Our warehouse and machine-shop customers can't staff their late shifts, and their aisles, shelves and machines are all built for people. I want a full-size walking humanoid robot that can move totes, load machines and do inspection rounds there. It should carry a 25 kg tote in both hands close to the body, and hold a 4 kg part at arm's length in one hand. Walking at 3 km/h is enough. It has to go through a 900 mm doorway with its arms relaxed, stand no taller than 1.95 m, and weigh 75 kg. The sites are dry and indoors, with ordinary dust.

It must run on the 51.8 V supply our customers' chargers already serve. Budget 190 W on average for work at a station, and make that last an eight-hour shift. I want a stop button on the body and a radio stop. Either one should give it a moment to put its load down safely, then cut drive power within 5 s. Service crews need to hang it from an overhead hoist, and to take off an arm or leg without cutting a cable.

We expect to build 100 a year. Aim for a build cost of €60,000 each, with no more than €120,000 for all the tooling. We're a precision machining and assembly shop. Our machines are three-axis and we have a small bench crew, so anything fiddly should be built and tested on the bench before it goes into the robot.

---

**What the tote asks of the joints**

A 25 kg tote puts 12.5 kg on each hand. With the forearm level, the load hangs 375 mm from the elbow: 12.5 × 9.81 × 0.375 = 46 N m, plus the forearm's own weight. The legs have the harder job. Lifting from the floor, the knees carry everything above them. My running tally for that is 73 kg, and the tote makes it 98. Each knee takes half, 480 N, up to about 0.3 m off its axis, so 144 N m. On one leg with the tote, the hip's roll joint holds the trunk, arms and load at 120 mm and the free leg at 240 mm: (82 × 0.12 + 14.6 × 0.24) × 9.81 = 131 N m.

I settle on thirty body axes: six in each leg, seven in each arm, two in the waist and two in the neck. The obvious layout puts a rotary motor with a strain wave reducer at every one. It is compact, and cables pass through its middle. But the largest size that fits three abreast in the pelvis is rated at 87 N m, with a 217 N m peak. That carries hip roll for the length of a step. At the knee, 144 N m through a whole lift is too far over its rating.

A roller screw can lie along the thigh, where a muscle would, and pull on a crank. With a peak of 8,000 N on a 50 mm crank it gives up to 400 N m. The straight knee has only a 20 mm lever, so 160 N m, but a straight leg asks for little. At a full 120° bend it still gives 228 N m. So hip pitch, knee, ankle, elbow and wrist get fourteen screws, and the joints that twist or cross at a point get sixteen rotary units.

At 3 km/h with 0.6 m steps, a step takes 0.72 s. The swinging knee bends 65° and straightens again, averaging 180°/s. I set 250°/s. At the full crank that is 218 mm/s, or about 3,300 rpm on a 4 mm lead, which a direct frameless motor can do.

**Sixteen rotary units, three sizes**

Three large units do hip and waist roll, nine medium ones do hip and waist yaw and the shoulders, and four small ones do forearm roll and the neck. Each has a hollow rotor in two ball bearings, a spring-applied brake, two encoders and its own driver board.

A whole leg hangs on each hip yaw unit, which sees 195 N m of tilt at rated loads and 368 N m at peak. The medium unit's normal output bearing allows 160 N m, so it fails. The three yaw units keep the same motor but get a 72 mm roller circle, good for 380 N m. That margin is thin, and so is hip roll's: 397 N m against 400.

I consider casting the housings. There are five designs, each would need a tool, and every bearing seat would still need machining. At this volume and tooling budget I turn or mill them from 7075 bar. Rear cases and covers are 6061. Reducers, motors, screws, bearings and brakes are bought.

**Legs that carry their own motors**

Each thigh is two 10 mm 7075 plates, pocketed to a 2 mm web, with both screws between them. Raw edges could cut a hand, so the bench crew breaks those of the plates and the shin by 0.5 mm before finishing. The hip and knee screws differ only in rod length. The axles are 16 mm alloy steel in sintered bronze bushes. The screw's full force puts 4,000/(16 × 16) = 16 N/mm² on each bush. That is near what sintered bronze bears at rest, so it is for short peaks only. Two screws behind each shin work the ankle's universal joint: equal travel pitches the foot and unequal travel rolls it. This keeps the heavy motors off the foot.

**Arms and hands**

The elbow screw gives 2,400 N continuously. The tote is held with the elbow bent about 105°, where the lever is 23 mm: 55 N m against the tote's 46 and the forearm's weight. The shoulder is rated at 52 N m. With the elbows drawn back 80 mm the tote hangs 0.3 m ahead, and each shoulder carries 37 N m plus the forearm.

At arm's length, 4 kg at 0.69 m takes 27 N m. That leaves 25 for the arm itself, which I estimate at 18. A full tote can't be held out there.

Each hand has six small motors with worm drives. In a tote's grip each finger carries 31 N about 47 mm from its knuckle, or 1.4 N m. The motor closes with only 1.2 N m, but the worm locks, so holding costs no current. A back-drivable gear would need a larger motor running hot. Fingers are sintered PA12 on milled aluminium palms.

**A torso built round the battery**

Fourteen lithium cells in series give 51.8 V, and 58.8 V when full. At 30 Ah that is 1,554 Wh, and 1,554/190 = 8.2 h. The 9 kg pack slides in from the front on runners and mates blind with a connector in the spine plate, so nobody handles live leads. The computers, switch, converter, contactor and power board bolt to the back of the same plate.

One power and data cable serves each limb. It runs through hollow shafts and loops across hinges. The knee loop has 147 mm free and needs 142. Connectors at the shoulder and in the thigh let a limb come off, and ends that must pass a bore carry removable contacts.

The stop button or radio trips a relay. The motion computer is told to set the load down and kneel, and 3 s later the contactor opens regardless. The rotary brakes then hold. I leave brakes off the screws to save length and mass, so an unpowered leg can fold. It could fall on someone or drop the tote, so every screw needs a spring-applied brake after all, sized to hold robot and load. Locked in mid-step it would still topple, so people must be kept clear of its fall while it walks. Two M8 eye bolts behind the shoulders carry the robot for service.

**Covers within the tooling money**

Printing the big covers would fill a powder bed with a few pieces, so twelve large designs are moulded in PC-ABS. That allows at most €10,000 a tool, less what the bench fixtures take. Small shells are sintered in PA12 with no tool. Moulded covers screw to the frame through their own tabs or posts, with slides only where the screws come from the side.

**Order of work**

Every actuator is built on the bench, and is to be run there on its own driver before it goes in. In a rotary unit the wave generator is pressed on while the rotor shaft's bare tail stands on an anvil, before the brake goes on. Otherwise the press force would pass through the thin ball bearings. The pelvis takes its roll units first, then come the torso frame, head and body covers. Then, on each side, the complete leg is hung on four M6 screws and the arm follows. For a battery change the chest and belly covers come off forwards.

**Check against the brief**

- Tote, 25 kg close in: to be tested. With the elbows drawn back the arms' rated torques cover it, but the elbow has only 9 N m left for the forearm's own weight, which has still to be worked out. At full bend the knee's 144 N m takes 144/0.0285 = 5,050 N. Its 150 N m rating stands for about 150/330 × 8,000 = 3,640 N at 17 A, so that is some 24 A from a driver that gives 20 for good. How deep and how long it may squat with a tote must be settled before release. Walking with it takes hip roll to 131 N m at each step, above its 87 N m rating. Each hip bears that about half the time, in effect 131 × √0.5 = 93 N m, so the robot can't carry totes without a pause. Walking back empty takes 101 × √0.5 = 71 N m, and the round trip √((93² + 71²) / 2) = 83 N m. That is only 4 under the rating before the larger pack and the screws' brakes are counted, so the roll motors' heat must be measured with both aboard.
- 4 kg at arm's length: met on the estimate of the arm's weight, with 27 + 18 = 45 N m of the shoulder's 52. The straight elbow's 14 mm lever gives 34 N m, for 15 and the forearm.
- 3 km/h: to be tested.
- Doorway: met, just under 800 mm wide with the arms resting 12° out.
- Height: met, about 1,750 mm.
- Mass: missed. Head 1.9, torso 19.6, pelvis 16.3, arms 19.2, thighs 15.8, shanks 10.4 and feet 3.0 add up to 86 kg against 75. The steel in thirty actuators is the price of the torque. The larger pack that the shift needs makes it 88, and brakes on the screws add more. I see no cheap way to shed over 13 kg, so I must ask the buyer: will a heavier robot do?
- Supply: met, 51.8 V.
- 190 W for eight hours: missed. The sum gives 8.2 h with a new pack run flat, but only 6.5 h once it has aged to 80% of its capacity. To last the shift even then, it has to start at 190 × 8 / 0.8 = 1,900 Wh, or 37 Ah. Eight 5 Ah cells side by side in each of the fourteen groups would give 40 Ah and add about 2 kg. The case is 200 × 113 × 250 mm. Three layers of five nested rows of eight give it 120 places for cells of 21 × 70 mm; the socket costs two at most, and 112 are needed. Whether every joint still holds with that weight aboard has to be worked out first. If the screws' brakes take 1.5 W each, as the rotary ones do, they draw up to 14 × 1.5 = 21 W while lifted, so the 190 W must be measured with them. Continuous walking gives about four hours, an estimate to be tested.
- Stop: missed. Power is cut after 3 s, within the 5 allowed, but an unpowered leg can still fold and drop the load. Whether it always kneels in that time is to be tested.
- Hoist: met, with a spreader bar that keeps both slings upright. Each eye bolt is rated for 140 kg and carries 44 with the larger pack, plus its share of the screws' brakes.
- Limbs off without cutting: met. The cable parts at the shoulder or in the thigh, and its 3 mm contacts leave their housing to pass the 11 mm bores.
- Dust: lip seals and rod wipers are in place, to be tested.
- Build cost and tooling: not costed. Shared actuator sizes, machined stock and only twelve moulds serve them, but parts, hours and tools have to be priced before release.
- Three-axis machines: not shown for every part. The shin's 45° bevels need a tilted fixture, and the other set-ups have still to be planned.

Other weak spots are the two thin bearing margins, to be recalculated with the larger pack and the screws' brakes, and the 5 mm spare in the knee's cable loop, which the cable's length tolerance must stay within. The moulded covers have sharp inside corners, which need radii before the moulds are cut. Each joint's range is its own and allows for no neighbour. Even with the others at rest, a leg rolled out can meet the hanging hand, and an arm turned 53° the upper back cover. An index finger bent 50° can meet the thumb. The limits that keep them apart in the controllers have still to be worked out.

**Legs that can still fold**

The screws' brakes and the larger pack are not in the model that follows, and they hold up its release. At full bend the knee's lever is 228/8,000 = 28.5 mm. With the larger pack the knee has to hold 100 × 9.81 / 2 × 0.3 = 147 N m, which puts 5,160 N on the screw, and 5,160 × 0.004 / 2π = 3.3 N m on its nut. The largest rotary brake holds 1.5 N m, and driver and encoder fill the 12 mm behind the nut. A longer screw moves its anchor, so brake, length and anchors have to be worked out together for each size. Whether a brake fits in the slim wrist screws must still be checked.

design.py (build123d, millimetres) builds the pieces and their assembly, and ends with product, the parts list, where each made piece names the folder of its shop programs. Its other words: bodies: what moves as one, the first standing still; joins: how the copies of a body hold; joints: a tree, each at 0 in the pose drawn; loops: pins that close a linkage; couples: gears, screws, belts and cables; cables: drawn only; order: each copy with the way it comes from, and how far; show: about six seconds of the product at work; slings: cloth or cord fast to two bodies; bends: pressed aside as the other moves; yearly: how many are made in a year; spec: the ratings, loads, sizes and flows of such a product; drives: what moves each axis; tools: tool points with their payload; balances: it walks, flies, swims or balances; tolerances: datums, sizes and fits that matter, by piece. Part 1 of 6:

FILE: design.py
"""It faces -y; its left side is +x."""
import math
from collections import defaultdict
from contextlib import contextmanager
from functools import cache
from itertools import accumulate
from types import SimpleNamespace as Sizes

from build123d import *


# Skeleton
HEIGHT = 1750
HIP_X, HIP_ROLL_Z, HIP_FLANGE_Z, HIP_Z = 120, 955, 900, 870
KNEE_Z, ANKLE_Z, ANKLE_ROLL_Z = 480, 108, 82
WAIST_ROLL_Z, WAIST_FLANGE_Z = 988, 1054
SHOULDER_X, SHOULDER_Y, SHOULDER_Z = 213, 30, 1420
ARM_SPREAD = 12  # degrees out from the body
ELBOW_Y, ELBOW_Z, FOREARM_Z, WRIST_Z = -12, -315, -405, -569  # from the shoulder, along the arm
NECK_Y, NECK_BASE_Z, NECK_PITCH_Z = 25, 1456, 1578
SIDES = {"left": 1, "right": -1}

# Screws and fits; cap screws are of grade 12.9, the others 10.9
PITCH = {2: 0.4, 2.5: 0.45, 3: 0.5, 4: 0.7, 5: 0.8, 6: 1, 8: 1.25, 10: 1.5, 12: 1.75}
CLEARANCE = {2: 2.4, 2.5: 2.9, 3: 3.4, 4: 4.5, 5: 5.5, 6: 6.6, 8: 9}
CAP_HEAD = {2: 3.8, 2.5: 4.5, 3: 5.5, 4: 7, 5: 8.5, 6: 10}
COUNTERBORE = {2: 4.5, 2.5: 5, 3: 6, 4: 8, 5: 9.5, 6: 11}
LEAD_IN = 0.5
SLIP, BOND, PRESS, BEARING_PRESS, GEAR_PRESS, BUSH_PRESS, BUSH_PLAY = 0.03, 0.04, 0.02, 0.01, 0.025, 0.05, 0.08  # on the diameter
SLOT_PLAY = 0.2  # of a rod eye's ball in its clevis
X, Y, Z = Vector(1, 0, 0), Vector(0, 1, 0), Vector(0, 0, 1)
CUT, KEEP = Mode.SUBTRACT, Mode.INTERSECT

# Latching plugs with crimp contacts, as they stand out of their sockets; RJ45 to IEC 60603-7, with its boot
RJ45, SMALL_PLUG, LEG_PLUG, TRUNK_PLUG = (Sizes(width=w, height=h, proud=p) for w, h, p in ((14, 16, 28), (10, 8, 14), (14, 10, 12), (20, 14, 18)))
# Where a limb's cable parts, with their plugs mated
TEE, LEG_CONNECTOR = Sizes(length=32, width=16, height=9), Sizes(length=36, width=18, height=13)

BEARINGS = {"6802": (15, 24, 5), "6803": (17, 26, 5), "71802 AC": (15, 24, 5), "71805 AC": (25, 37, 7), "71906 AC": (30, 47, 9), "7006 AC": (30, 55, 13)}  # bore, outside, width

# Rotary actuators: depths run back from the link's face on the output
ROTARY = {
    "S": Sizes(size="S", kind="S", across=62, length=78, skirt=20, housing_end=51, gear=55, gear_size=14, ratio=100, race=42, tilt=64, static=None, spacer=39, hub=4.5, output=34, output_circle=25, output_screw=4, output_count=6,
               bearing_front=6, head_seat=6, bearing_end=13, gear_end=25, gear_screw=3, gear_screw_length=25, gear_count=6, cup=36, stator=50, air_gap=31, stator_front=36,
               bearing="6802", tube=11, brake=36, brake_width=6, brake_circle=43, case_screw_length=35, board="small", rated=10, peak=36, brake_torque=0.3, grams=(80, 50, 70, 14, 35, 75, 25, 38)),
    "M": Sizes(size="M", kind="M", across=80, length=100, skirt=23, housing_end=70, gear=74, gear_size=20, ratio=120, race=56, tilt=160, static=16, spacer=58, hub=8, output=46, output_circle=37, output_screw=6, output_count=6,
               bearing_front=5, head_seat=8, bearing_end=17, gear_end=38, gear_screw=3, gear_screw_length=35, gear_count=8, cup=51, stator=68, air_gap=43, stator_front=49,
               bearing="6803", tube=13, brake=48, brake_width=9, brake_circle=58, case_screw_length=40, board="large", rated=52, peak=113, brake_torque=0.9, grams=(210, 150, 190, 35, 78, 200, 65, 95)),
    "L": Sizes(size="L", kind="L", across=98, length=111, skirt=18, housing_end=80, gear=94, gear_size=25, ratio=120, race=74, tilt=400, static=30, spacer=76, hub=8, output=56, output_circle=42, output_screw=6, output_count=8,
               bearing_front=6, head_seat=6, bearing_end=20, gear_end=43, gear_screw=3, gear_screw_length=45, gear_count=16, cup=63, stator=85, air_gap=54, stator_front=56,
               bearing="6803", tube=13, brake=60, brake_width=10, brake_circle=72, case_screw_length=40, board="large", rated=87, peak=217, brake_torque=1.5, grams=(430, 275, 300, 60, 143, 370, 120, 160)),
}  # race: the roller circle of the output bearing; tilt: the moment that it allows, N m; static: its C0, kN; spacer: the circular spline's bore round the cup; hub: the wave generator's length on the shaft
# grams: inner ring, outer ring, circular spline, flexspline, wave generator, stator, rotor, brake
# The medium and large bearings have a full complement of rollers, and allow C0 x race / 2 over a safety of 2.75. A shoulder's takes 118 N m at most, the hip roll's 211 on one leg with the tote and 397 at the hip's peak
ROTARY_S, ROTARY_M, ROTARY_L = ROTARY.values()
# A whole leg, or the upper body, hangs on a yaw actuator: 195 N m of tilt at the rated loads, 368 at their peak. It is the medium one with a wide bearing
ROTARY["yaw"] = ROTARY_YAW = Sizes(**{**vars(ROTARY_M), "kind": "yaw", "skirt": 20, "gear": 70, "race": 72, "tilt": 380, "static": 29, "spacer": 54, "output": 66, "output_circle": 34, "output_screw": 5, "bearing_front": 2, "head_seat": 7.5,
                                      "gear_screw": 5, "gear_screw_length": 20, "gear_count": 6, "grams": (355, 315, 230, *ROTARY_M.grams[3:])})
YAW_FLANGE, YAW_FLANGE_T, YAW_FLANGE_CIRCLE = 98, 8, 87
PILOT = 2  # the output ring stands this far into its link
COVER_T, SEAL_SECTION, ENCODER_DISC = 5, 3, 27
PORT = Sizes(width=14, height=6, radius=2.5, depth=7, play=0.2)  # for a socket of the XT30 (2+2) standard, which is potted in
PLUG = Sizes(width=16, height=9, proud=8)
LUGS = {"M": Sizes(x=45, depths=(40, 63), thickness=8, screw=5), "yaw": Sizes(x=48, depths=(35, 81), thickness=17, screw=6)}
# A yaw actuator stands only on its two strips of lugs, on four M6 12.9 with 13 kN each: the hip's peak of 368 N m lifts each by 4 kN, so they stay shut
FOOT_Y, LUG_MARGIN, LUG_STRIP_X, LUG_FILLET = 42, 7, 36, 6.2
DOWEL, DOWEL_LENGTH, DOWEL_PROUD, DOWEL_PLAY = 6, 14, 6, 0.05
ROLL_FLANGE, ROLL_FLANGE_T, ROLL_FLANGE_CIRCLE = 114, 7, 106
BOARD_T, PAD_T = 1.6, 0.5
BOARDS = {"large": Sizes(across=59, hole=15, circle=52, phase_r=22.7, supply_r=17, inboard_r=13.5, magnet=21), "small": Sizes(across=47, hole=13, circle=40, phase_r=18.55, supply_r=14.5, inboard_r=12, magnet=19)}
MAGNET_T, SENSOR_OUT, SENSOR_ANGLE = 3, 1.5, 10  # the output encoder's ring, and where its chip stands outside the ring's rim
PHASE_ANGLES, SUPPLY_ANGLES, SIGNAL_ANGLE, BRAKE_ANGLE, ENCODER_ANGLE = (270, 30, 150), (248, 292), 330, 120, 130  # where the leads land on a driver board
LEAD_HOLE, CORE, WIRE = 2.5, 1.9, 1.2  # the cores of motor and supply are 1.5 mm2 in ETFE

# Roller screw actuators: z runs from the rear eye along the rod
EYES = {
    "S": Sizes(size="S", pin=5, ball=12, ring=17, width=5, neck=7, length=14, reach=11, thread=5, thread_length=8),
    "M": Sizes(size="M", pin=8, ball=17, ring=24, width=7, neck=10.5, length=20, reach=15, thread=8, thread_length=10),
    "L": Sizes(size="L", pin=12, ball=22, ring=32, width=12, neck=15, length=18, reach=19, thread=12, thread_length=14),
    "calf": Sizes(size="calf", pin=12, ball=21, ring=28, width=7, neck=15, length=20, reach=15, thread=8, thread_length=10),
}
LINEAR_S = Sizes(size="S", kind="S", eye="S", across=40, cap=45, thread=38, stator=34, air_gap=23, stator_length=22, bearing="71802 AC", thrust="71802 AC", collar=17.5, shoulder=3, cell=16, rod=8, flats=7, lead=2, rollers=14,
                 cap_screw=2.5, cap_count=4, stroke=46, nose=3, stem=0, spanner=36, shortest=125.5, peak=900, board=None, grams=(60, 20, 50, 38, 12))
LINEAR_M = Sizes(size="M", kind="M short", eye="M", across=56, cap=62, thread=54, stator=48, air_gap=34, stator_length=36, bearing="71805 AC", thrust="71805 AC", collar=27.5, shoulder=3, cell=24, rod=12, flats=10.5, lead=3, rollers=24,
                 cap_screw=3, cap_count=6, stroke=62, nose=0, stem=0, spanner=50, shortest=168, peak=4500, board="small", grams=(195, 60, 160, 130, 32))
LINEAR_CALF = Sizes(**{**vars(LINEAR_M), "kind": "M long", "eye": "calf", "stroke": 84, "nose": 41, "stem": 42, "spanner": 41, "shortest": 265, "grams": (195, 60, 195, 175, 32)})
LINEAR_L = Sizes(size="L", kind="L", eye="L", across=66, cap=72, thread=64, stator=57, air_gap=40, stator_length=50, bearing="71906 AC", thrust="7006 AC", collar=35, shoulder=5, cell=30, rod=16, flats=14, lead=4, rollers=30,
                 cap_screw=3, cap_count=6, stroke=98, nose=0, stem=0, spanner=65, shortest=218, peak=8000, board="large", grams=(390, 120, 323, 292, 65))
# thrust: the front bearing, which takes the pull that holds the robot up; stem: what the rod's eye is longer than the rear one; spanner: across the front cap's flats; grams: stator, rotor, nut, screw, load cell
# collar: across the nut behind the front bearing; shoulder: what the cap's bore narrows before it. Both reach past the rings' corner radii, as the bearing's abutment sizes ask
LINEAR_KNEE = Sizes(**{**vars(LINEAR_L), "shortest": 262, "grams": (390, 120, 323, 350, 65)})  # the same, with a longer rod
WRIST_DRIVER = Sizes(across=30, hole=9, height=4, phase_r=13.5, supply_r=11, inboard_r=10)
LINEAR = {u.kind: u for u in (LINEAR_S, LINEAR_M, LINEAR_CALF, LINEAR_L)}
CAP_THREAD, CAP_PILOT, PILOT_UNDER, RELIEF, BOARD_ROOM, GUIDE_L, GUIDE_PLAY, CAP_FLANGE, CAP_WALL = 6, 2, 1.6, 2, 12, 8, 0.12, 10, 6
SHIM, ENCODER_HEAD_T, NUT_COLLAR_T = 0.5, 3, 3  # the front cap is tightened hard on the housing's end face; a shim before the front bearing, chosen 0.02 over the measured gap, preloads the pair

# Pelvis
ROLL_FACE_Y, PELVIS_T, PELVIS_R, PELVIS_BACK_Y, PELVIS_BOTTOM_Z = 56, 14, 60, 176, 886
PELVIS_REAR = ROLL_FACE_Y + ROTARY_L.skirt
PELVIS_FRONT = PELVIS_REAR - PELVIS_T
GYRO = Sizes(width=54, height=26, thickness=8, z=906, screws=(44, 17))
PELVIS_COVER_SCREWS = [(s * x, z) for s in (1, -1) for x, z in ((56, 910), (45, 1033))]
CABLE_WAY, LINER_T, PELVIS_WAYS = 11, 0.75, [(s * x, z) for s in (1, -1) for x, z in ((7, 925), (67, 1002))]  # for the trunk, the leads from the front and the legs' cables
JUNCTION = Sizes(width=72, height=26, depth=26, screws=64)
JUNCTION_PORTS = {"trunk": (Y, (16, GYRO.z), TRUNK_PLUG), "waist yaw": (Y, (-1, 912), SMALL_PLUG), "left hip roll": (Y, (-1, 900), SMALL_PLUG), "waist roll": (Y, (-12, 912), SMALL_PLUG),
                  "gyroscope": (Y, (-12, 900), SMALL_PLUG), "right hip roll": (Y, (-23, GYRO.z), SMALL_PLUG), **{f"{side} leg": (Z, (s * 27, 92), LEG_PLUG) for side, s in SIDES.items()}}  # the way each faces, its place, its plug

# Legs: x from the middle of the leg, z from the floor
FORK_HALF, FORK_T, CHEEK_T, AXLE, AXLE_SEAT, BUSH_FLANGE, END_PLAY = 38, 12, 13, 16, 4, 3, 0.1
THIGH_IN, THIGH_T = FORK_HALF + BUSH_FLANGE + END_PLAY, 10
THIGH_OUT = THIGH_IN + THIGH_T
CRANK, HIP_CRANK_ANGLE, KNEE_CRANK_ANGLE = 50, -37.5, 120
HIP_CRANK = (polar(CRANK, HIP_CRANK_ANGLE)[0], HIP_Z + polar(CRANK, HIP_CRANK_ANGLE)[1])
KNEE_CRANK = (polar(CRANK, KNEE_CRANK_ANGLE)[0], KNEE_Z + polar(CRANK, KNEE_CRANK_ANGLE)[1])
HIP_ANCHOR, KNEE_ANCHOR = (43, 592), (-55, 790)  # rear eyes of the thigh's actuators
ANCHORS = {"L": Sizes(half=THIGH_IN, hub=12, bosses=((27, 0), (24, 18)), boss=7, screw=5, seat=AXLE_SEAT)}
THIGH_RIBS, THIGH_REBATE = (620, 680, 740), 2.5  # the cover's tabs lie in rebates
THIGH_COVER_SCREWS, THIGH_PANEL_SCREWS = [(-39, THIGH_RIBS[0]), (-59, THIGH_RIBS[2])], [(36, z) for z in THIGH_RIBS[::2]]
EYE_BOLTS = {"calf": Sizes(shoulder=32, screw=10, thread=12, head=18, head_height=8), "S": Sizes(shoulder=20, screw=4, thread=8, head=9, head_height=4)}  # shoulder screws, form of ISO 7379
CALF_X, CALF_TOP, CALF_BOTTOM = 37, (5, 412), (55, ANKLE_Z)
SHIN_SIDE = [(FORK_HALF, 545), (FORK_HALF, 425, 250), (23, 290, 900), (32, 130, 100), (32, 85)]  # half width, height
SHIN_FRONT = [(-26.5, 552, 15), (-72, 470, 40), (-69, 415, 200), (-38, 240, 600), (-14, 93, 15)]
SHIN_BACK = [(16, 93, 15), (15, 140, 80), (-12, 250, 300), (-27, 384, 7), (-22, 398, 7), (17, 400, 8), (17, 424, 10), (4, 445, 12), (19, 468, 14), (19, 486, 19)]
SHIN_BEVEL = [(110, 545), (96, 470, 60), (92, 415, 150), (68, 325, 400), (55, 240, 300), (34, 85)]  # x - y on the bevels of the front edges
SHIN_POCKET, SHIN_POCKET_X = [(-52, 420), (-31, 420), (-31, 372), (-42, 372)], 25  # in each side, under the knee
KNEE_COVER_SCREWS = [(-44, 470), (-44, 444)]
ANKLE_PIN, ANKLE_HALF, ANKLE_FLANGE, ANKLE_FORK_TOP = 12, 16, 2, 131
ANKLE_GAP = ANKLE_HALF + ANKLE_FLANGE + END_PLAY
SOLE_T, FOOT_T, FOOT_SENSOR, FOOT_SENSOR_T, FOOT_BASE_T = 6, 10, 80, 26, 8
SENSOR_Z = SOLE_T + FOOT_T
SENSOR_SCREWS = [(x, y) for x in (-21, 21) for y in (-16, 16)]
FOOT_PLAN = [(32, -160, 14), (57, -128, 25), (57, -40, 60), (47, 76, 20), (28, 98, 14)]
FOOT_RIM, SHOE_SCREW_Y = 4, (-110, -55)

# Torso: all of its frame
BASE_Z, BASE_T, SPINE_T, RIB_X, RIB_T, RIB_FRONT, RIB_TOP, SPINE_HALF = 1066, 10, 10, 101, 8, -48, 1362, 112
SPINE_Y, DECK_Z = SHOULDER_Y + FOOT_Y, BASE_Z + BASE_T
SPINE_BACK = SPINE_Y + SPINE_T
COLLAR = 88
PITCH_FACE_X = 158
SHELF_T = 8
BATTERY = Sizes(front=RIB_FRONT - 3, back=62, bottom=1110, top=1360, half=RIB_X - 1, runner=9, ear=14)  # it slides in on its runners, with 1 to spare on each side
BATTERY_PLUG = Sizes(x=86, z=1146, width=16, height=50, nose=12, back=14, screws=60, lead_in=2, play=0.5, pin=6, poles=32, reach=9)  # the pack mates with it blind at the end of its way
TRUNK_WAY, WIDE_WAY, LIMB_WAYS = (0, 1087), 18, [(s * 68, 1370) for s in (1, -1)]  # the plugs of the arms' and the neck's cables pass the wide ways
BATTERY_SCREWS = [(s * (RIB_X + RIB_T / 2), z) for s in (1, -1) for z in (1130, 1317)]
LIFT = Sizes(x=106.5, y=91, width=25, low=1432, top=1468, screw_z=1440, thread=8, spacer=16, seat=1486, ring=36, hole=20)  # eye bolts of the form of DIN 580
BELLY_SCREWS, CHEST_SCREWS = [(-40, 1100), (-40, 1215)], [(-40, 1298), (-40, 1336)]
LOWER_BACK_SCREWS, UPPER_BACK_SCREWS = [(s * 92, z) for s in (1, -1) for z in (1100, 1225)], [(s * x, z) for s in (1, -1) for x, z in ((92, 1305), (72, 1425))]

# Arms: x outward, z from the shoulder along the arm
ROLL_FACE, YAW_BASE_Z, BRACKET_T, BRACKET_HALF, MOUNT_T, MOUNT_RIM, RECESS = 50, -52, 12, 27, 10, 3, 1
CABLE_GROOVE, SHOULDER_GRIP = 6.5, 4  # the six M6 of a shoulder's output lie flush, and hold 180 N m by friction
YAW_FACE_Z = YAW_BASE_Z - ROTARY_M.length
ARM_IN, ARM_T, ARM_SEAT, ELBOW_AXLE = 36, 7, 3, 12
ARM_OUT = ARM_IN + ARM_T
YOKE_HALF = ARM_IN - ANKLE_FLANGE - END_PLAY
ELBOW_CRANK = (ELBOW_Y + polar(32, 42)[0], ELBOW_Z + polar(32, 42)[1])
ELBOW_ANCHOR, ELBOW_CRANK_HALF = (76, -134), 18
ANCHORS["M"] = Sizes(half=ARM_IN, hub=9, bosses=((-21, 2), (-10, 11)), boss=5.5, screw=4, seat=ARM_SEAT)
ARM_BLOCK_SCREWS, ARM_BLOCK_DOWELS = ([(y, YAW_FACE_Z - BRACKET_T / 2) for y in row] for row in ((-10, 0, 10), (-19, 19)))
ARM_FRONT_SCREWS, ARM_REAR_SCREWS = [(-18, -182), (-18, -232)], [(60, -178), (26, -250)]
ELBOW_SHELL_SCREWS = [(0, -352), (0, -368)]
FOREARM_FLANGE_T, BLADE_HALF, BLADE_WEB, BLADE_LUG, BLADE_LUG_T = 7, 10, 3, 14, 8
BLADE_SCREWS = [(x, -419.5) for x in (37, -36)]
WRIST_Y, WRIST_TOP, WRIST_LEVER, WRIST_YAW_Z, WRIST_PIN = 36, (5, -422), 17, -586, 6
CROSS_HALF, WRIST_HALF, WRIST_NECK_Z, WRIST_WINDOW = 9, 14, -543, [(-9, -543, 4.5), (-6, -551, 3.5)]
OUTER_SHELL_SCREWS, INNER_SHELL_SCREWS = [(52, -476), (49, -514)], [(-35, -432)]
WRIST_BASE_Z, PALM_Z, WRIST_SENSOR = -601, -613, 40
WRIST_SCREWS = [(x, y) for x in (-5.5, 5.5) for y in (-14.5, 14.5)]
PALM_SCREWS = [(x, y) for x in (-10, 10) for y in (-4, 4)]

# Neck and head: frames
NECK_FACE_X, NECK_BRACKET_T, HEAD_SHELF_Z, HEAD_SHELF_HALF = 42, 8, 1640, 50
NECK_FACE_Z = NECK_BASE_Z + ROTARY_S.length
HEAD_SHELF_Y = (-80, 85)
FACE_SCREWS, SKULL_SCREWS = [(y, HEAD_SHELF_Z + 4) for y in (-45, -18)], [(x, HEAD_SHELF_Z + 4) for x in (-22, 22)]
COWL_SCREWS = [(s * 42, NECK_Y) for s in (1, -1)]

# Electrics on the back of the spine plate: middle, width, height and depth of each
BOXES = {
    "Perception computer": Sizes(x=0, z=1385, width=110, height=100, depth=40, sold_as="AI computer 100 TOPS, 16 GB, 24 V 40 W, with fan, wireless LAN and two Ethernet ports", grams=620),
    "Motion computer": Sizes(x=-38, z=1280, width=88, height=74, depth=28, sold_as="motion computer, 8 GB, EtherCAT master, 24 V 15 W", grams=260),
    "EtherCAT switch": Sizes(x=48, z=1280, width=68, height=74, depth=20, sold_as="EtherCAT junction with six CAN FD limb ports, each with a switchable 120 ohm terminator, 24 V 4 W", grams=120),
    "Converter": Sizes(x=-44, z=1206, width=76, height=46, depth=22, sold_as="DC/DC converter 36 to 75 V in, 24 V 300 W out", grams=190),
    "Contactor": Sizes(x=44, z=1206, width=68, height=46, depth=42, sold_as="sealed DC contactor 100 A, coil 48 V with economiser and 1 s on-delay, with 80 A fuse", grams=230),
    "Safety relay": Sizes(x=102, z=1404, width=42, height=48, depth=34, sold_as="two-channel safety relay with radio stop receiver, reset from the remote only, 3 s off-delay, contacts 60 V 6 A, 24 V 2 W", grams=80),
    "Brake chopper": Sizes(x=-102, z=1404, width=42, height=48, depth=34, grams=115,
                           sold_as="shunt regulator with its 4.7 ohm resistor, opens at 60 V, 760 W for 2 s, 20 W lasting, with a 130 C thermal cut-out in series and a fault contact"),
}
BOX_PORTS = {  # the way each faces, its place, its plug; no port faces a neighbour
    "Perception computer": {"Ethernet": (-X, (108, 1356), RJ45), "supply": (X, (108, 1356), SMALL_PLUG), "camera": (-Y, (10, 1405), SMALL_PLUG)},
    "Motion computer": {"Ethernet": (-X, (95, 1290), RJ45), "EtherCAT": (-X, (95, 1268), RJ45), "supply": (Y, (-38, 1254), SMALL_PLUG), "relay": (Y, (-18, 1306), SMALL_PLUG), "chopper": (Y, (-58, 1306), SMALL_PLUG)},
    "EtherCAT switch": {"EtherCAT": (X, (93, 1276), RJ45), **{name: (Y, at, SMALL_PLUG) for name, at in
                                                             (("supply", (33, 1262)), ("trunk", (52, 1262)), ("right arm", (33, 1300)), ("neck", (48, 1300)), ("left arm", (63, 1300)))}},
    "Converter": {name: (Y, at, SMALL_PLUG) for name, at in (("supply", (-51, 1192)), ("perception", (-62, 1216)), ("motion", (-45, 1216)), ("switch", (-28, 1216)))},
}
POWER_BOARD = Sizes(x=0, z=1138, width=150, height=76, depth=6)  # depth: its spacers
BRANCHES = {"neck": -58, "left arm": -40, "left leg": -10, "right leg": 16, "right arm": 56}  # places along the board, whose x runs against the robot's
BRANCH_ROW = -28
TERMINALS = {"bus": (-44, 27), "minus": (-26, 27), "chopper": (-60, 17), "battery": (24, 31), "converter": (51, 31), "loop": (8, 30), "coil": (-10, 30)}
FUSE_PEGS = [(x, -9.4) for x in BRANCHES.values()] + [(36.4, 19.75), (-61.4, 8.25)]  # of the fuse holders
BOX_FOOT, BOX_MARGIN, FIN_DEPTH = 3, 5, 8
SPINE_WINDOWS = [(-60, 60, 1104, 1168), (-70, -18, 1190, 1222), (22, 66, 1190, 1222), (-70, -6, 1254, 1306), (26, 70, 1254, 1306), (-42, 42, 1346, 1424)]
SPINE_FLOOR, SPINE_POCKETS = 3, [(82, 99, 1233, 1297), (-99, -82, 1233, 1297), (-99, -77, 1108, 1181), (-99, -82, 1186, 1217), (-6, 10, 1176, 1225), (-72, 72, 1230, 1243), (-98, 98, 1318, 1334), (82, 99, 1186, 1217)]
CAMERA, CAMERA_Y = Sizes(width=90, depth=25, height=25), -70
CAMERA_SCREWS = [(s * 22.5, CAMERA_Y + 4) for s in (1, -1)]
PANEL_Y, PANEL_T, PANEL_HOLE = 141, 2.5, 16.2  # IEC 60947-5-1, for 16 mm fittings
PANEL = {  # on the lower back
    "Stop button": Sizes(z=1206, pad=36, finish="red plastic", sold_as="emergency stop button 16 mm, two break contacts, 60 V 1 A"),
    "Power button": Sizes(z=1246, pad=26, finish="steel", sold_as="latching push button 16 mm, 60 V 1 A"),
    "Charge socket": Sizes(z=1166, pad=26, finish="black plastic", sold_as="keyed panel socket 16 mm, touch-proof, 2 x 60 V 30 A and pilot contact"),
}

# Covers: rows are (height, corner radius, half outline from the front round the left side to the back)
WALL, SEAM, POST, POST_FLOOR, WELL, DEEP_WELL = 2.2, 0.4, 10, 2.5, 6.4, 8
DRAFT, TAB_DRAFT, TAB_TOUCH = 0.019, 0.01, 6  # slopes on the moulded covers; a tab meets the frame so far from its screw
FRONT, BACK = -1, 1
BELLY_ROWS = [(1062, 10, [(0, -78), (34, -77.5), (80, -73), (110, -61), (118, -26), (118, 88), (98, 130), (0, 136)]),
              (1078, 14, [(0, -83), (35, -82.5), (86, -78), (116, -65), (126, -26), (126, 90), (105, 136), (0, 142)]),
              (1180, 14, [(0, -88), (44, -87), (90, -82), (119, -66), (130, -26), (130, 90), (107, 137), (0, 143)]),
              (1300, 14, [(0, -87), (52, -86), (96, -81), (119, -63), (130, -24), (130, 88), (107, 137), (0, 143)])]
CHEST_ROWS = [(1228, 16, [(0, -91), (48, -90), (94, -85), (122, -68), (134, -24), (134, 90), (110, 140), (0, 147)]),
              (1292, 16, [(0, -93), (50, -92), (102, -85), (126, -63), (144, -16), (144, 86), (116, 141), (0, 149)]),
              (1345, 16, [(0, -96), (52, -94.5), (104, -87), (130, -62), (151, -15), (151, 85), (118, 141), (0, 150)]),
              (1410, 16, [(0, -91), (52, -89.5), (104, -82), (132, -58), (153, -15), (153, 85), (118, 139), (0, 147)]),
              (1445, 16, [(0, -78), (52, -76.5), (100, -69), (128, -49), (153, -10), (153, 84), (118, 131), (0, 139)]),
              (1468, 16, [(0, -60), (48, -58.5), (86, -53), (120, -35), (151, 3), (151, 80), (118, 116), (0, 126)]),
              (1486, 14, [(0, -24), (32, -23), (58, -20), (90, -6), (112, 20), (112, 74), (86, 104), (0, 112)])]
COLLAR_ROWS = [(1460, 12, [(70, -62), (95, 0), (95, 78), (56, 119)]), (1502, 10, [(62, -54), (83, 0), (83, 74), (50, 110)])]
COLLAR_SIDE = [(-70, 1450), (130, 1450), (130, 1499), (22, 1501, 40), (-70, 1462)]
NECK_OPENING = [(58, -54, 12), (76, 0, 30), (76.5, SHOULDER_Y), (76, 66, 30), (44, 103, 25)]
CHEST_EDGE = [(-120, 1291), (-78, 1290, 8), (-40, 1240, 40), (SHOULDER_Y, 1236), (70, 1237, 60), (125, 1284, 20), (180, 1285)]  # lower edge of the chest, from the side
SHOULDER_BOSS, SHOULDER_BOSS_X, CHEST_SLOT_Z = 94, 156, 1376
COWL_ROWS = [(1462, -52, 102, 75), (1474, -44, 102, 75), (1486, -34, 101, 74), (1498, -28, 97, 68), (1510, -26, 91, 61), (1522, -26, 85, 56), (1534, -27, 81, 54), (1546, -28, 80, 54)]  # front, back, half width
COWL_FULLNESS, COWL_SEAM = (2, 2.3), [(59, 1460), (47, 1486), (43, 1510), (43, 1550)]
HEAD_ROWS = [(1520, -86, 64, 50), (1550, -93, 82, 68), (1581, -99, 97, 78), (1611, -103, 109, 85), (1639, -105, 116, 89), (1667, -104, 118, 89), (1694, -96, 113, 86),
             (1708, -86, 107, 80), (1722, -71, 97, 70), (1736, -49, 82, 54), (1746, -19, 61, 32), (HEIGHT + 1, 10, 34, 9)]
HEAD_SKIN, HEAD_FULLNESS, VISOR_END_Y = 2, (2.7, 2.2), -60
HEAD_UNDERSIDE = [(-130, 1525), (-62, 1525, 40), (5, 1554, 60), (140, 1566)]
SKULL_EDGE = [(-8, 1500), (8, 1646), (42, 1672), (52, 1712), (56, 1770)]
TEMPLE_SIDE = [(-130, 1610), (-62, 1613), (8, 1646), (42, 1672), (52, 1712), (52, 1716), (-5, 1708), (-130, 1684)]
TEMPLE_FRONT = [(55, 1602), (64, 1656), (74, 1730), (110, 1730), (110, 1602)]
JAW_LINE = [(19, 1535), (32, 1543), (38, 1561), (53, 1565), (66, 1583), (73, 1590), (78, 1612), (100, 1640)]
JAW_TOP = [(-130, 1592), (-52, 1592), (20, 1622)]  # from the side: a black band of the crown shows between it and the temple
SOUND_HOLES = [(s * x, z) for s in (1, -1) for x, z in ((38, 1604), (33, 1586))]
SOUND_HOLE, SPEAKER = 5, Sizes(x=35.5, y=-80, z=1595, width=22, height=32, depth=14)  # each speaker is sealed on a seat in the crown, behind two of the sound holes
MICROPHONES, MICROPHONE_PORT = Sizes(x=(-27, -9, 9, 27), y=-94, z=1633, half=32, height=10, depth=8), 1.5  # each has its own port through crown and visor
KEY_HOLE = 3  # through the temples, for the key of the crown's screws
BROW = [(0, 1693), (24, 1691), (44, 1682), (56, 1671), (64, 1659)]
CAMERA_PANE, CHIN_SEAM = (-45, 45, 1647, 1675), [(-60, 1567), (0, 1572), (60, 1567)]
CAP_OUTLINE = [(-52, -80, 2), (66, -80, 2), (69, 22, 14), (44, 49, 4), (0, 52, 30), (-52, 20, 30)]
CAP_HALF, CAP_DISC, CAP_RING, ARM_SEAM_Y, ARM_SEAM_Z = 68, 116, 80, 5, -116
CAP_NOTCH = Sizes(half=62, z=11)  # the chest's boss enters it when the arm is raised above the shoulder
BAND = [(30, -53), (53, -30), (53, 30), (30, 53)]
ARM_ROWS = [(-352, 12, [(25, -45), (49, -21), (49, 22), (30, 50)]), (-250, 12, [(25, -47), (50, -22), (50, 48), (34, 80)]),
            (-170, 12, [(26, -51), (53, -26), (53, 74), (38, 103)]), (-128, 12, [(28, -53), (54, -29), (54, 76), (40, 101)]), (-107, 12, [(28, -53), (53, -29), (53, 72), (38, 92)])]
ELBOW_ROWS = [(FOREARM_Z + 1.5, 14, [(27, -45), (49, -21), (49, 21), (27, 45)]), (-350, 14, [(25, -45), (49, -21), (49, 22), (29, 48)]), (-300, 14, [(25, -45), (49, -21), (49, 26), (29, 52)])]
ELBOW_GAP = (-246, -388)  # the opening in front of the elbow
GAITER = Sizes(thickness=0.5, height=154, front=27, bevel=24, radius=12, y=-45.1, z=ELBOW_GAP[1] - 6, lean=1)
THIGH_ROWS = [(z, 9, [(face, front), (half, front + bevel), (half, 140)]) for z, front, face, half, bevel in
              ((460, -72, 33, 57, 25), (545, -90, 30, 58.5, 25), (600, -103, 33, 59.5, 25), (682, -108, 37, 59.5, 25), (688, -105, 38, 59.5, 22), (770, -99, 38, 58.5, 19),
               (828, -79, 38, 57.5, 18), (910, -50, 36, 56.5, 18))]
THIGH_SIDE = [(-120, 547), (-84, 546, 8), (-62, 530, 10), (-2, 462, 5), (82, 600, 15), (88, 700, 20), (116, 738, 12), (100, 816, 20), (-6, 910, 12), (-56, 826), (-120, 825)]
THIGH_SEAM_Y, THIGH_PORT_Z, THIGH_FIELD, FIELD_DEPTH = 8, 674, [(28, 562), (34, 680)], 0.7
KNEE_ROWS = [(z, 7, [(24, front), (half, bevel), (half, 20)]) for z, front, half, bevel in ((424, -75, 41, -58), (460, -89, 43, -66), (495, -92, 51, -64), (545, -88, 49, -63))]
KNEE_SIDE = [(-120, 425), (-34, 425, 4), (-30, 487, 4), (-65, 526, 10), (-85, 541, 8), (-120, 541)]
SHOE_ROWS = [(-160, 3, [(31, 19), (26, 25), (18, 27)]), (-150, 4, [(44, 21), (37, 30), (21, 33)]), (-128, 5, [(57, 21), (45, 33), (23, 38)]), (-92, 5, [(57, 24), (34, 37), (24, 50)]),
             (-62, 5, [(57, 27), (31, 45), (24, 70)]), (-38, 5, [(56, 34), (33, 62), (25, 88)]), (20, 6, [(52, 55), (44, 78), (33, 90)]), (72, 6, [(48, 62), (43, 82), (32, 92)]),
             (90, 5, [(38, 56), (33, 74), (23, 84)]), (98, 4, [(27, 45), (24, 58), (15, 66)])]  # along y
FOREARM_ROWS = [(-542, 4, [(13, -22), (16, -18), (16, 47), (13, 54)]), (-528, 5, [(13, -25), (19, -19), (19, 51), (13, 60)]), (-488, 9, [(16, -34), (30, -22), (30, 51), (16, 68)]),
                (-445, 10, [(19, -43), (40, -25), (40, 40), (19, 62)]), (FOREARM_Z - FOREARM_FLANGE_T - SEAM, 10, [(21, -49), (45, -27), (45, 27), (21, 49)])]
FOREARM_WINDOW = [(-27, -400), (-25, -470, 100), (-11, -550), (40, -550), (43, -490, 60), (41, -455, 20), (31, -436, 20), (30, -400)]
SHROUD_ROWS = [(-118, 2, [(9, -38), (13, -30), (14, -20), (14, 24)]), (-107, 2.5, [(11, -49), (15, -41), (34, -22), (36, 26)]),
               (-98, 2.5, [(11.5, -51), (15, -42), (42.3, -22), (42.5, 26)]), (-29, 2.5, [(9, -49), (12, -43), (42.3, -22), (42.5, 26)])]
SHROUD_EDGE_Y, SHROUD_FOOT = -14.5, Sizes(x=LUGS["yaw"].x, depths=(46.5, 69.5), margin=4.5)  # its side screws stand on the lugs, outside the housing's wall

# Hands, in the arm's frame: the back of the hand faces +x, the thumb stands in front
KNUCKLE_X, KNUCKLE_Z, FINGER_PITCH, FINGER_WIDTH, PROXIMAL, DISTAL, FINGER_PIN = 17, -700, 21, 17, 47, 51, 3
FINGER_Y = [FINGER_PITCH * (k - 1.5) for k in range(4)]
FINGER_CURL = (2, 12)  # degrees at the knuckle and at the middle joint
# Worm drives. worm: over its tips; rim, face, half: the wheel's radius, teeth and half width; nose: from the worm's middle to the gearhead; mouth: of the tendon's bore; pins: they key the wheel
# drum: across the plain drum on each side of the wheel's teeth, for the tendon and for the pad's lead, and across the tongue of the next joint
# 15 kg on four fingers ask up to 1.8 N m of each, 2.4 when walking. The worm locks, so the motor rests: 270 N bear on the teeth (125 MPa at their root, in aluminium bronze) and on the gearhead's thrust bearings
FINGER_DRIVE = Sizes(motor="Finger motor", worm_name="Worm", module=0.8, teeth=22, centres=13.5, worm=11, rim=10.2, face=8, half=5.7, nose=10, length=34, gearhead=16, gearing=22, thrust=500, shaft=5, grams=30, shaft_grams=3,
                     mouth=(1.5, -21), pins=3, drum=14)
THUMB_DRIVE = Sizes(motor="Thumb motor", worm_name="Thumb worm", module=0.5, teeth=30, centres=11, worm=8, rim=9, face=5, half=4.3, nose=12, length=32, gearhead=12, gearing=16, thrust=200, shaft=4, grams=17, shaft_grams=1,
                    mouth=(2, -17), pins=1, drum=13)
MOTOR, GEARHEAD_LENGTH, WORM_LENGTH, SHAFT_FLAT = 12, 16, 12, 0.5
TENDON, PAD_LEAD, TENDON_INSET = 1.5, 0.8, 0.9  # the tendon is a stainless wire rope 7x49 that bears 1200 N
NIPPLE, TIP_NIPPLE, THUMB_NIPPLE, TENDON_CLAMP = 4, (-2.5, -12), (12, 3), (-7.5, 19)  # a tendon's ends are held in screw nipples, and on the palm by a swaged eye
CLIP = Sizes(groove=2.3, outside=6, thickness=0.6, play=0.2)  # DIN 6799
PALM_HALF, PALM_BACK, PALM_X, PALM_T, PALM_WALL = 44, 16, -17, 3, 6
BAR_Z, BAR_T, BAR_X = KNUCKLE_Z + 12, 10, -6.5  # the bar that holds the fingers' gearheads
PALM_RIB = Sizes(x=-2, seat=8, thickness=4, step=(-649, -663), fillet=3.2, lead=(-26.5, -653))  # seat: its width round the swing motor; lead: the hole for the index finger's leads
FINGER_BORE, FINGER_PRESS, THUMB_HALF = FINGER_PIN + 0.1, FINGER_PIN - 0.06, 10.2
CORD, CORD_WAY, CORD_X, CORD_ANCHOR, THUMB_CORD_ANCHOR = 1.6, 2, 5.6, 18, 9.5  # the elastic cord that straightens a fingertip
WHEEL_PIN, WHEEL_PIN_R, TENDON_WAY, LEAD_SLOT_Z = 2, 4.5, 2.5, -651
THUMB_SWING, THUMB_WHEEL_Z, THUMB_ROOT, THUMB_SPREAD, THUMB_LENGTH = (-4.5, -31), -641, (-26, -628), 30, 50
THUMB_TIP, THUMB_CURL, PALM_LUG_Z = 34, 26, THUMB_WHEEL_Z - THUMB_DRIVE.half - 0.2
THUMB_RANGE = [-THUMB_CURL, 23]  # the tip is straight when the thumb is fully open, and curls until it reaches the palm
SWING_GRIP = PALM_Z - PALM_LUG_Z + 5
HAND_BOARD = Sizes(width=56, height=40, z=-652)
HAND_BACK_ROWS = [(-692, 5, [(46.5, -10), (46.5, 25), (30, 33)]), (-650, 5, [(47, -10), (47, 26), (31, 35)]), (-622, 5, [(44, -10), (44, 25), (27, 33)]), (-596, 5, [(27, -10), (27, 25), (16, 32)])]
PALM_PAD_ROWS = [(-690, 5, [(30, -9.5), (43, -2), (43, 30)]), (-662, 5, [(32, PALM_X), (46.5, -5), (46.5, 30)]), (-620, 5, [(30, PALM_X), (44, -6), (44, 30)])]
HAND_BACK_SCREWS = [(y, z) for y in (-36, 36) for z in (-630, -672)]
PALM_PAD_SCREWS, PALM_LEAD = [(2, -627), (30, -644)], (10, -652.5)


# ---------------------------------------------------------------- Sketches and features


def polar(radius, degrees):
    return radius * math.cos(math.radians(degrees)), radius * math.sin(math.radians(degrees))


def circle_of(across, count, first=0):
    return [polar(across / 2, first + 360 * k / count) for k in range(count)]


def both_sides(half):
    """A symmetric outline from its half on the side of +u."""
    return [*half, *[(-p[0], *p[1:]) for p in reversed(half) if p[0]]]


def joined(bends):
    """A sketch of arcs (start, middle, end) and sharp corners (point,), with straight lines between them."""
    with BuildSketch() as sketch:
        with BuildLine():
            for bend, following in zip(bends, bends[1:] + bends[:1]):
                if len(bend) == 3:
                    ThreePointArc(*bend)
                if (bend[-1] - following[0]).length > 1e-6:
                    Line(bend[-1], following[0])
        make_face()
    return sketch.sketch


def round_corner(before, corner, after, radius):
    if not radius:
        return (corner,)
    back, on = (before - corner).normalized(), (after - corner).normalized()
    half = math.radians(back.get_angle(on)) / 2
    leg = radius / math.tan(half)
    return corner + back * leg, corner + (back + on).normalized() * (radius / math.sin(half) - radius), corner + on * leg


def outline(corners, radius=0):
    """A sketch through corners (u, v) or (u, v, corner radius)."""
    points = [Vector(*c[:2]) for c in corners]
    return joined([round_corner(points[k - 1], points[k], points[(k + 1) % len(points)], c[2] if len(c) > 2 else radius) for k, c in enumerate(corners)])


def belt(wheels):
    """A sketch wrapped anticlockwise round circles (u, v, r); a negative r is a hollow curve."""
    ways = [math.atan2(b[1] - a[1], b[0] - a[0]) + math.asin((a[2] - b[2]) / math.dist(a[:2], b[:2])) for a, b in zip(wheels, wheels[1:] + wheels[:1])]
    bends = []
    for k, (u, v, r) in enumerate(wheels):
        wrap = (ways[k] - ways[k - 1]) % math.tau if r > 0 else -((ways[k - 1] - ways[k]) % math.tau)
        bends.append(tuple(Vector(u + r * math.sin(ways[k - 1] + wrap * f), v - r * math.cos(ways[k - 1] + wrap * f)) for f in ((0, 0.5, 1) if r else (0,))))
    return joined(bends)


def oblong(u0, u1, v0, v1, radius=0):
    return outline([(u0, v0), (u1, v0), (u1, v1), (u0, v1)], radius)


def disc(across, u=0, v=0):
    with BuildSketch() as sketch:
        with Locations((u, v)):
            Circle(across / 2)
    return sketch.sketch


def prism(sketch, axis, start, end, mode=Mode.ADD):
    """Extrudes along X a sketch in (y, z), along Y one in (x, z), along Z one in (x, y)."""
    plane = Plane.YZ if axis is X else Plane.XZ if axis is Y else Plane.XY
    extrude(plane.offset(start * plane.z_dir.dot(axis)) * sketch, amount=abs(end - start), dir=axis * math.copysign(1, end - start), mode=mode)


def turned(profile, mode=Mode.ADD):
    """Revolves corners (diameter, z) about Z."""
    revolve(Plane.XZ * outline([(d / 2, z) for d, z in profile]), Axis.Z, mode=mode)


def chamfered(profile):
    """Corners (diameter, z) or (diameter, z, chamfer) with the chamfers drawn in."""
    points, out = [Vector(p[0] / 2, p[1]) for p in profile], []
    for k, p in enumerate(profile):
        legs = [(points[j % len(points)] - points[k]).normalized() * p[2] for j in (k - 1, k + 1)] if any(p[2:]) else [Vector()]
        out += [(round(2 * (points[k] + leg).X, 3), round((points[k] + leg).Y, 3)) for leg in legs]
    return out


def ring(outside, inside, start, end):
    return [(inside, start), (outside, start), (outside, end), (inside, end)]


def facing(point, way, across=None):
    """A place whose +z points that way."""
    return Plane(point, x_dir=across or (Y if abs(way.X) > 0.9 else X - way * way.X), z_dir=way).location


def spots(points, way, level):
    """Places on the face at that level which looks that way; the points are as in prism."""
    return [facing((level, u, v) if way.X else (u, level, v) if way.Y else (u, v, level), way) for u, v in points]


def bore(places, across, depth, above=0):
    with Locations(*[p * Pos(0, 0, above) for p in places]):
        Cylinder(across / 2, depth + above, align=(Align.CENTER, Align.CENTER, Align.MAX), mode=CUT)


def boss(places, across, depth):
    with Locations(*places):
        Cylinder(across / 2, depth, align=(Align.CENTER, Align.CENTER, Align.MAX))


def screw_holes(seats, size, depth, sunk=0):
    """Clearance holes under the heads' seats, with counterbores above them."""
    bore(seats, CLEARANCE[size], depth)
    if sunk:
        bore(seats, COUNTERBORE[size], 0, sunk)


def press_hole(pin):
    """Reamed under size for an m6 dowel pin."""
    return round(pin - max(0.0025 * pin, PRESS), 2)


def countersunk(seats, size, depth):
    bore(seats, CLEARANCE[size], depth)
    with Locations(*seats):
        Cone(size / 2, 1.12 * size, 0.62 * size, align=(Align.CENTER, Align.CENTER, Align.MAX), mode=CUT)


def tapped(places, size, depth, through=False):
    bore(places, size, depth)
    if not through:
        bore(places, round(size - PITCH[size], 2), depth + 2 * PITCH[size])


def inset(points, by):
    """The corners of an outline, moved inward."""
    pts = [Vector(*p[:2]) for p in points]
    turn = math.copysign(1, sum(a.cross(b).Z for a, b in zip(pts, pts[1:] + pts[:1])))
    normals = [Z.cross(b - a).normalized() * turn for a, b in zip(pts, pts[1:] + pts[:1])]
    moved = [p + (normals[k - 1] + normals[k]) * (by / (1 + normals[k - 1].dot(normals[k]))) for k, p in enumerate(pts)]
    return [(m.X, m.Y, *p[2:]) for m, p in zip(moved, points)]


def lathe_piece(profile):
    with BuildPart() as piece:
        turned(profile)
    return piece.part


def mirrored(part):
    with BuildPart() as piece:
        add(part)
        mirror(about=Plane.YZ, mode=Mode.REPLACE)
    return piece.part

# ---------------------------------------------------------------- Standard parts


def hex_socket(size, top, depth):
    with BuildSketch() as key:
        RegularPolygon(size / 2, 6, major_radius=False)
    prism(key.sketch, Z, top - depth, top, CUT)


def shank(size, length):
    tip = min(0.12 * size, 0.6)
    return [(0, -length), (size - 2 * tip, -length), (size, tip - length)]


def make_cap_screw(size, length):
    head = CAP_HEAD[size]
    with BuildPart() as screw:
        turned([*shank(size, length), (size, 0), (head, 0), (head, 0.9 * size), (head - size / 6, size), (0, size)])
        hex_socket({2: 1.5, 2.5: 2, 3: 2.5, 4: 3, 5: 4, 6: 5}[size], size, 0.55 * size)
    return screw.part


def make_button_screw(size, length):
    with BuildPart() as screw:
        turned([*shank(size, length), (size, 0), (1.9 * size, 0), (1.9 * size, 0.08 * size), (1.73 * size, 0.22 * size), (0.8 * size, 0.55 * size), (0, 0.55 * size)])
        hex_socket(0.62 * size, 0.55 * size, 0.35 * size)
    return screw.part


def make_countersunk_screw(size, length):
    with BuildPart() as screw:
        turned([*shank(size, length), (size, -0.62 * size), (2.24 * size, 0), (0, 0)])
        hex_socket({3: 2, 4: 2.5, 5: 3, 6: 4, 8: 5}[size], 0, 0.44 * size)
    return screw.part


def make_inner_ring(bearing):
    inside, outside, width = BEARINGS[bearing]
    return lathe_piece(ring(inside + 0.32 * (outside - inside), inside, 0, width))


def make_outer_ring(bearing):
    inside, outside, width = BEARINGS[bearing]
    gap = inside + 0.32 * (outside - inside) + 0.5
    return lathe_piece(chamfered([(gap, 0), (outside, 0, 0.3), (outside, width, 0.3), (gap, width)]))


# ---------------------------------------------------------------- Rotary actuators


def gear_spots(u, depth):
    return spots(circle_of(YAW_FLANGE_CIRCLE if u is ROTARY_YAW else u.gear - 2 * u.gear_screw, u.gear_count), Z, -depth)


def gear_seats(u):
    return gear_spots(u, u.head_seat)


def output_spots(u, z):
    return spots(circle_of(u.output_circle, u.output_count, 180 / u.output_count), Z, z)


def case_spots(u, depth):
    return spots(circle_of((u.across + u.stator) / 2, 8, 22.5), -Z, -depth)


def brake_spots(u, depth):
    return spots(circle_of(u.brake_circle, 2), -Z, -depth)


def board_spots(board, z):
    return spots(circle_of(BOARDS[board].circle, 3, 90), Z, z)


def lug_spots(u, y=None):
    """The screws' seats, or their places on another face."""
    lugs = LUGS[u.kind]
    return spots([(s * lugs.x, -d) for s in (1, -1) for d in lugs.depths], -Y, y or FOOT_Y - lugs.thickness)


def lug_dowel_spots(u):
    """On the face that the lugs stand on."""
    lugs = LUGS[u.kind]
    return spots([(s * lugs.x, -sum(lugs.depths) / 2) for s in (1, -1)], -Y, FOOT_Y)


def shroud_spots(rise=0):
    return spots([(s * SHROUD_FOOT.x, -d) for s in (1, -1) for d in SHROUD_FOOT.depths], -Y, FOOT_Y - LUGS["yaw"].thickness - rise)


def roll_flange_spots(depth):
    return spots(circle_of(ROLL_FLANGE_CIRCLE, 8, 22.5), -Z, -depth)


def rotary_depths(u):
    """Where the parts behind the reducer begin."""
    brake = u.housing_end + 5
    return Sizes(front_bearing=u.gear_end + 4, rear_bearing=u.housing_end - 2, brake=brake, motor_ring=brake + u.brake_width + 0.2, output_ring=brake + u.brake_width + 3,
                 cover=u.length - COVER_T, floor=u.length - COVER_T - 1, port=u.length - COVER_T - 7)


def rotary_port(u):
    return facing((0, -u.across / 2, -rotary_depths(u).port), -Y)


def port_slot(place, wall):
    extrude(place * oblong(-PORT.width / 2, PORT.width / 2, -PORT.height / 2, PORT.height / 2, PORT.radius), amount=-wall - 2, mode=CUT)


def shaft_sizes(u):
    journal = BEARINGS[u.bearing][0]
    return Sizes(journal=journal, ends=journal - 0.5, rotor=journal + 2.5, bore=u.tube + 1)


def bearing_seat(u):
    _, outside, width = BEARINGS[u.bearing]
    return outside - BEARING_PRESS, width


def rotary_housing_profile(u):
    (seat, width), front = bearing_seat(u), rotary_depths(u).front_bearing
    wide, thick = {"L": (ROLL_FLANGE, ROLL_FLANGE_T), "yaw": (YAW_FLANGE, YAW_FLANGE_T)}.get(u.kind, (0, 0))
    flange = [*[(wide, z, LEAD_IN * (u is ROTARY_L)) for z in (-u.skirt, -u.skirt - thick)], (u.across, -u.skirt - thick)] if wide else [(u.across, -u.skirt)]
    return chamfered([(u.gear, -u.skirt, LEAD_IN), *flange, (u.across, -u.housing_end), (u.stator, -u.housing_end, LEAD_IN),
                      (u.stator, -u.stator_front), (u.air_gap + 4, -u.stator_front), (u.air_gap + 4, -front - width), (seat, -front - width, LEAD_IN), (seat, -front),
                      (seat - 3, -front), (seat - 3, -u.gear_end), (u.gear, -u.gear_end)])


def shoulder_foot(u):
    lugs = LUGS[u.kind]
    wide, face, root = lugs.x + LUG_MARGIN, FOOT_Y - lugs.thickness, u.across / 2 - 3
    foot = both_sides([(wide, FOOT_Y, 1), (wide, face, 1), (root, face, 5.5), (root, 5, 0)])
    prism(outline(foot) - disc(u.across - 4), Z, -u.housing_end, LUG_MARGIN - lugs.depths[0])


def yaw_foot(u):
    """Two strips with a relief between them; they run on beside the rear case as ears."""
    lugs, r = LUGS[u.kind], u.across / 2
    wide, face = lugs.x + LUG_MARGIN, FOOT_Y - lugs.thickness
    blend = math.sqrt((r + LUG_FILLET + 0.05) ** 2 - (face - LUG_FILLET) ** 2), face - LUG_FILLET, -LUG_FILLET
    half = [blend, (wide, face, 0), (wide, FOOT_Y, 0), (LUG_STRIP_X, FOOT_Y, 0), (LUG_STRIP_X - 8, r + 0.2 + LUG_FILLET, -LUG_FILLET)]
    prism(belt([(0, 0, r), *both_sides(half)]) - disc(u.across - 4), Z, -u.housing_end, -u.skirt - YAW_FLANGE_T)
    for s in SIDES.values():
        prism(oblong(s * LUG_STRIP_X, s * wide, face, FOOT_Y), Z, -lugs.depths[1] - LUG_MARGIN, -u.housing_end)


@cache
def make_rotary_housing(size, lugs=False):
    u = ROTARY[size]
    with BuildPart() as housing:
        turned(rotary_housing_profile(u))
        if lugs:
            (yaw_foot if u is ROTARY_YAW else shoulder_foot)(u)
            screw_holes(lug_spots(u), LUGS[size].screw, LUGS[size].thickness, 1)
            bore(lug_dowel_spots(u), DOWEL + DOWEL_PLAY, 0, LUGS[size].thickness + 1)
        if u is ROTARY_L:
            screw_holes(roll_flange_spots(u.skirt + ROLL_FLANGE_T), 4, ROLL_FLANGE_T)
        if u is ROTARY_YAW:
            tapped(gear_spots(u, u.skirt), u.gear_screw, YAW_FLANGE_T + 1)
            tapped(shroud_spots(), 3, 7)
        else:
            tapped(gear_spots(u, u.gear_end), u.gear_screw, u.head_seat + u.gear_screw_length - u.gear_end + 1)
        tapped(case_spots(u, u.housing_end), 3, 11)
    return housing.part


def rear_case_profile(u):
    (seat, width), d = bearing_seat(u), rotary_depths(u)
    floor = d.rear_bearing + width + 0.1
    return chamfered([(seat, -d.rear_bearing, LEAD_IN), (u.stator - SLIP, -d.rear_bearing, LEAD_IN), (u.stator - SLIP, -u.housing_end), (u.across, -u.housing_end, 0.3), (u.across, -d.cover, 0.3),
                      (u.stator, -d.cover, 0.3), (u.stator, -d.brake), (seat - 3, -d.brake), (seat - 3, -floor), (seat, -floor)])


def make_rear_case(size):
    u = ROTARY[size]
    d = rotary_depths(u)
    with BuildPart() as case:
        turned(rear_case_profile(u))
        screw_holes(case_spots(u, d.cover), 3, d.cover - u.housing_end)
        tapped(brake_spots(u, d.brake), 3, d.brake - d.rear_bearing, through=True)
        bore(spots([polar(u.brake_circle / 2, a) for a in PHASE_ANGLES], -Z, -d.brake), LEAD_HOLE, d.brake - d.rear_bearing)
        port_slot(rotary_port(u), (u.across - u.stator) / 2)
    return case.part


def rotary_cover_profile(u):
    d = rotary_depths(u)
    seal = u.tube + 2 * SEAL_SECTION
    return chamfered([(u.tube + 1, -d.floor - SEAL_SECTION), (seal, -d.floor - SEAL_SECTION), (seal, -d.floor, 0.3), (u.stator - SLIP, -d.floor, 0.3), (u.stator - SLIP, -d.cover),
                      (u.across, -d.cover), (u.across, -u.length, LEAD_IN), (u.tube + 1, -u.length, LEAD_IN)])


def make_rotary_cover(size):
    u = ROTARY[size]
    d = rotary_depths(u)
    with BuildPart() as cover:
        turned(rotary_cover_profile(u))
        screw_holes(case_spots(u, u.length), 3, COVER_T)
        tapped(board_spots(u.board, -d.floor), 2.5, u.length - d.floor, through=True)
    return cover.part


def ground_seats(u):
    """On the rotor shaft, for the wave generator and the two bearings: diameter, from, to."""
    s, d, width = shaft_sizes(u), rotary_depths(u), BEARINGS[u.bearing][2]
    return [(s.ends + GEAR_PRESS, u.hub - u.gear_end, -u.gear_end), (s.journal + BEARING_PRESS, -u.gear_end, -d.front_bearing - width), (s.journal + BEARING_PRESS, -d.rear_bearing, -d.brake)]


def rotor_shaft_profile(u, stock=0):
    s, d = shaft_sizes(u), rotary_depths(u)
    (hub, tip, _), (journal, _, shoulder), _ = ground_seats(u)
    hub, journal, tail = hub + 2 * stock, journal + 2 * stock, d.motor_ring + 2
    return chamfered([(s.bore, tip), (hub, tip, 0.3 + stock), (hub, -u.gear_end), (journal, -u.gear_end), (journal, shoulder),
                      (s.rotor - BOND, shoulder, 0.3), (s.rotor - BOND, -d.rear_bearing, 0.3), (journal, -d.rear_bearing), (journal, -d.brake),
                      (s.ends - BOND, -d.brake), (s.ends - BOND, -tail, 0.3), (s.bore, -tail)])


def make_rotor_shaft(size):
    return lathe_piece(rotor_shaft_profile(ROTARY[size]))


def make_cable_tube(size):
    """Its chamfer leads it through both lip seals, which run on its hard anodised skin."""
    u = ROTARY[size]
    return lathe_piece(chamfered([(u.tube - 2, 2 - u.length), (u.tube, 2 - u.length, LEAD_IN), (u.tube, 0, LEAD_IN), (u.tube - 2, 0)]))


def make_output_ring(size):
    u = ROTARY[size]
    with BuildPart() as output:
        turned(chamfered([(u.tube - 2, PILOT), (u.output - SLIP, PILOT, LEAD_IN), (u.output - SLIP, -u.bearing_end), (u.tube + BOND, -u.bearing_end), (u.tube + BOND, 0), (u.tube - 2, 0)]))
        if u.race > u.output:
            turned(ring(u.race - SLIP, u.output - 2, -u.bearing_end, -u.bearing_front))
        bore(output_spots(u, PILOT), u.output_screw, u.bearing_end)
    return output.part


def make_roller_outer_ring(size):
    u = ROTARY[size]
    with BuildPart() as outer:
        turned(ring(YAW_FLANGE if u is ROTARY_YAW else u.gear - SLIP, u.race + 0.2, -u.bearing_end, -u.bearing_front))
        screw_holes(gear_seats(u), u.gear_screw, u.bearing_end)
        if u.head_seat > u.bearing_front:
            bore(gear_seats(u), CAP_HEAD[u.gear_screw] + 1, 0, u.head_seat)
    return outer.part
